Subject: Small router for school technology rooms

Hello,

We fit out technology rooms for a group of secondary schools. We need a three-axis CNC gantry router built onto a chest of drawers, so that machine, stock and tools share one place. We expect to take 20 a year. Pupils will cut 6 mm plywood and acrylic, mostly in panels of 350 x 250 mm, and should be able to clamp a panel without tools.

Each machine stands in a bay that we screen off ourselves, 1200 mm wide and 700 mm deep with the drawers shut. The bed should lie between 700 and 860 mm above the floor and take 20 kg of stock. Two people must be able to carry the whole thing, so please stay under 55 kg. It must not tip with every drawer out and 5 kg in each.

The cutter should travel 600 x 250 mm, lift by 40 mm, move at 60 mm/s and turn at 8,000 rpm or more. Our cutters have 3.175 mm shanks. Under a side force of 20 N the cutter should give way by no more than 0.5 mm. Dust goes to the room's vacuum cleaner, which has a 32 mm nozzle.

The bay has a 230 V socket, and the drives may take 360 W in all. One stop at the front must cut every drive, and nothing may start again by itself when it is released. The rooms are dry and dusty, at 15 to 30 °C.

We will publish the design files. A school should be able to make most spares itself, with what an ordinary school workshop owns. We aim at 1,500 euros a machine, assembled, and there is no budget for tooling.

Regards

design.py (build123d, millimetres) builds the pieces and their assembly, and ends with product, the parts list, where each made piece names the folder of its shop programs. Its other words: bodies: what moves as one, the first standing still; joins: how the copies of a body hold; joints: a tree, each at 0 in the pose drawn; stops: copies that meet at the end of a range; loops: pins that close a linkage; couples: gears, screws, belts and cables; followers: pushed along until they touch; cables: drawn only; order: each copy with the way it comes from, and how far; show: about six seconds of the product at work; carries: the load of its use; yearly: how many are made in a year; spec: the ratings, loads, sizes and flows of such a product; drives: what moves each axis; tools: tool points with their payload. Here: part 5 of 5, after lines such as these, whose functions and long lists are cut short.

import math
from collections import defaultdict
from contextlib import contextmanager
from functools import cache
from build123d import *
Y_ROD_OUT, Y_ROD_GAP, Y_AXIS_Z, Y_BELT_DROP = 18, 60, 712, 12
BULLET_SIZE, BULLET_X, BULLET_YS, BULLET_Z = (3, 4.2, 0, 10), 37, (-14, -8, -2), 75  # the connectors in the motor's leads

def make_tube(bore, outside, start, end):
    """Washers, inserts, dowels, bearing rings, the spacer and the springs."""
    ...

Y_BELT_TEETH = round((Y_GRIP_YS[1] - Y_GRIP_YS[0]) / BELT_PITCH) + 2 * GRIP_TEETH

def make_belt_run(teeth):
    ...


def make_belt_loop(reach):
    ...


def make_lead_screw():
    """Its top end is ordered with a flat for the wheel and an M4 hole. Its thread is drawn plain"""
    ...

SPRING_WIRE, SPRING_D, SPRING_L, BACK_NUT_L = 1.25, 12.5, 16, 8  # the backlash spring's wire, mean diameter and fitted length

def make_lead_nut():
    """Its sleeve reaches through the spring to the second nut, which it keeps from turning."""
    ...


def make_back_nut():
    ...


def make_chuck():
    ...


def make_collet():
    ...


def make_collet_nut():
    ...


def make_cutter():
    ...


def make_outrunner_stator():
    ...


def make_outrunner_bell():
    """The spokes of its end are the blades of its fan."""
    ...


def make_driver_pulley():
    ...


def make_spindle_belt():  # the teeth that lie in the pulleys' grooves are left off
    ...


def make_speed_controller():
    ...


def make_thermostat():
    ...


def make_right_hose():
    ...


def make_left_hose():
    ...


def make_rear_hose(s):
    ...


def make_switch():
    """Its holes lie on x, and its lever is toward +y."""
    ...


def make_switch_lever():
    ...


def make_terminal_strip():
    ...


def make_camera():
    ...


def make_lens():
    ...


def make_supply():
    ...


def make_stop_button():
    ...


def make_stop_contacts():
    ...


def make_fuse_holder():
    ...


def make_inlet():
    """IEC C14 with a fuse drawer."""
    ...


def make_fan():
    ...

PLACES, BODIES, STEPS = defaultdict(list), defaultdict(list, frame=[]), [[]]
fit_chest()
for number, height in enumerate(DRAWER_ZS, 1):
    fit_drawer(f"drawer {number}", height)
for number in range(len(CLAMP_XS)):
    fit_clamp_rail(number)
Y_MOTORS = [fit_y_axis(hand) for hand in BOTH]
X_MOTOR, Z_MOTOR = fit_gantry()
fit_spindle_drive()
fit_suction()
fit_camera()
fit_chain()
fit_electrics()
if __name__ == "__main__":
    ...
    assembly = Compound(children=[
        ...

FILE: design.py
        *[at * make_belt_run(Y_BELT_TEETH) for at in PLACES["Y belt"]],  # Y belt
        *[at * make_belt_loop(Y_BELT_DROP) for at in PLACES["Y belt loop"]],  # Y belt loop
        *[at * make_lead_screw() for at in PLACES["Lead screw"]],  # Lead screw
        *[at * make_lead_nut() for at in PLACES["Lead nut"]],  # Lead nut
        *[at * make_back_nut() for at in PLACES["Back nut"]],  # Back nut
        *[at * make_tube(SPRING_D - SPRING_WIRE, SPRING_D + SPRING_WIRE, 0, SPRING_L) for at in PLACES["Backlash spring"]],  # Backlash spring
        *[at * make_chuck() for at in PLACES["Chuck"]],  # Chuck
        *[at * make_collet() for at in PLACES["Collet"]],  # Collet
        *[at * make_collet_nut() for at in PLACES["Collet nut"]],  # Collet nut
        *[at * make_cutter() for at in PLACES["Cutter"]],  # Cutter
        *[at * make_outrunner_stator() for at in PLACES["Outrunner stator"]],  # Outrunner stator
        *[at * make_outrunner_bell() for at in PLACES["Outrunner bell"]],  # Outrunner bell
        *[at * make_driver_pulley() for at in PLACES["Driver pulley"]],  # Driver pulley
        *[at * make_spindle_belt() for at in PLACES["Spindle belt"]],  # Spindle belt
        *[at * make_speed_controller() for at in PLACES["Speed controller"]],  # Speed controller
        *[at * make_left_hose() for at in PLACES["Left hose"]],  # Left hose
        *[at * make_right_hose() for at in PLACES["Right hose"]],  # Right hose
        *[at * make_rear_hose(-1) for at in PLACES["Left rear hose"]],  # Left rear hose
        *[at * make_rear_hose(1) for at in PLACES["Right rear hose"]],  # Right rear hose
        *[at * make_tube(*BULLET_SIZE) for at in PLACES["Bullet connector"]],  # Bullet connector
        *[at * make_thermostat() for at in PLACES["Thermostat"]],  # Thermostat
        *[at * make_switch() for at in PLACES["Microswitch"]],  # Microswitch
        *[at * make_switch_lever() for at in PLACES["Switch lever"]],  # Switch lever
        *[at * make_terminal_strip() for at in PLACES["Terminal strip"]],  # Terminal strip
        *[at * make_lens() for at in PLACES["Lens"]],  # Lens
        *[at * make_camera() for at in PLACES["Camera"]],  # Camera
        *[at * make_supply() for at in PLACES["Supply"]],  # Supply
        *[at * make_inlet() for at in PLACES["Mains inlet"]],  # Mains inlet
        *[at * make_stop_button() for at in PLACES["Stop button"]],  # Stop button
        *[at * make_stop_contacts() for at in PLACES["Stop contacts"]],  # Stop contacts
        *[at * make_fuse_holder() for at in PLACES["Fuse holder"]],  # Fuse holder
        *[at * make_fan() for at in PLACES["Fan"]],  # Fan
    ])
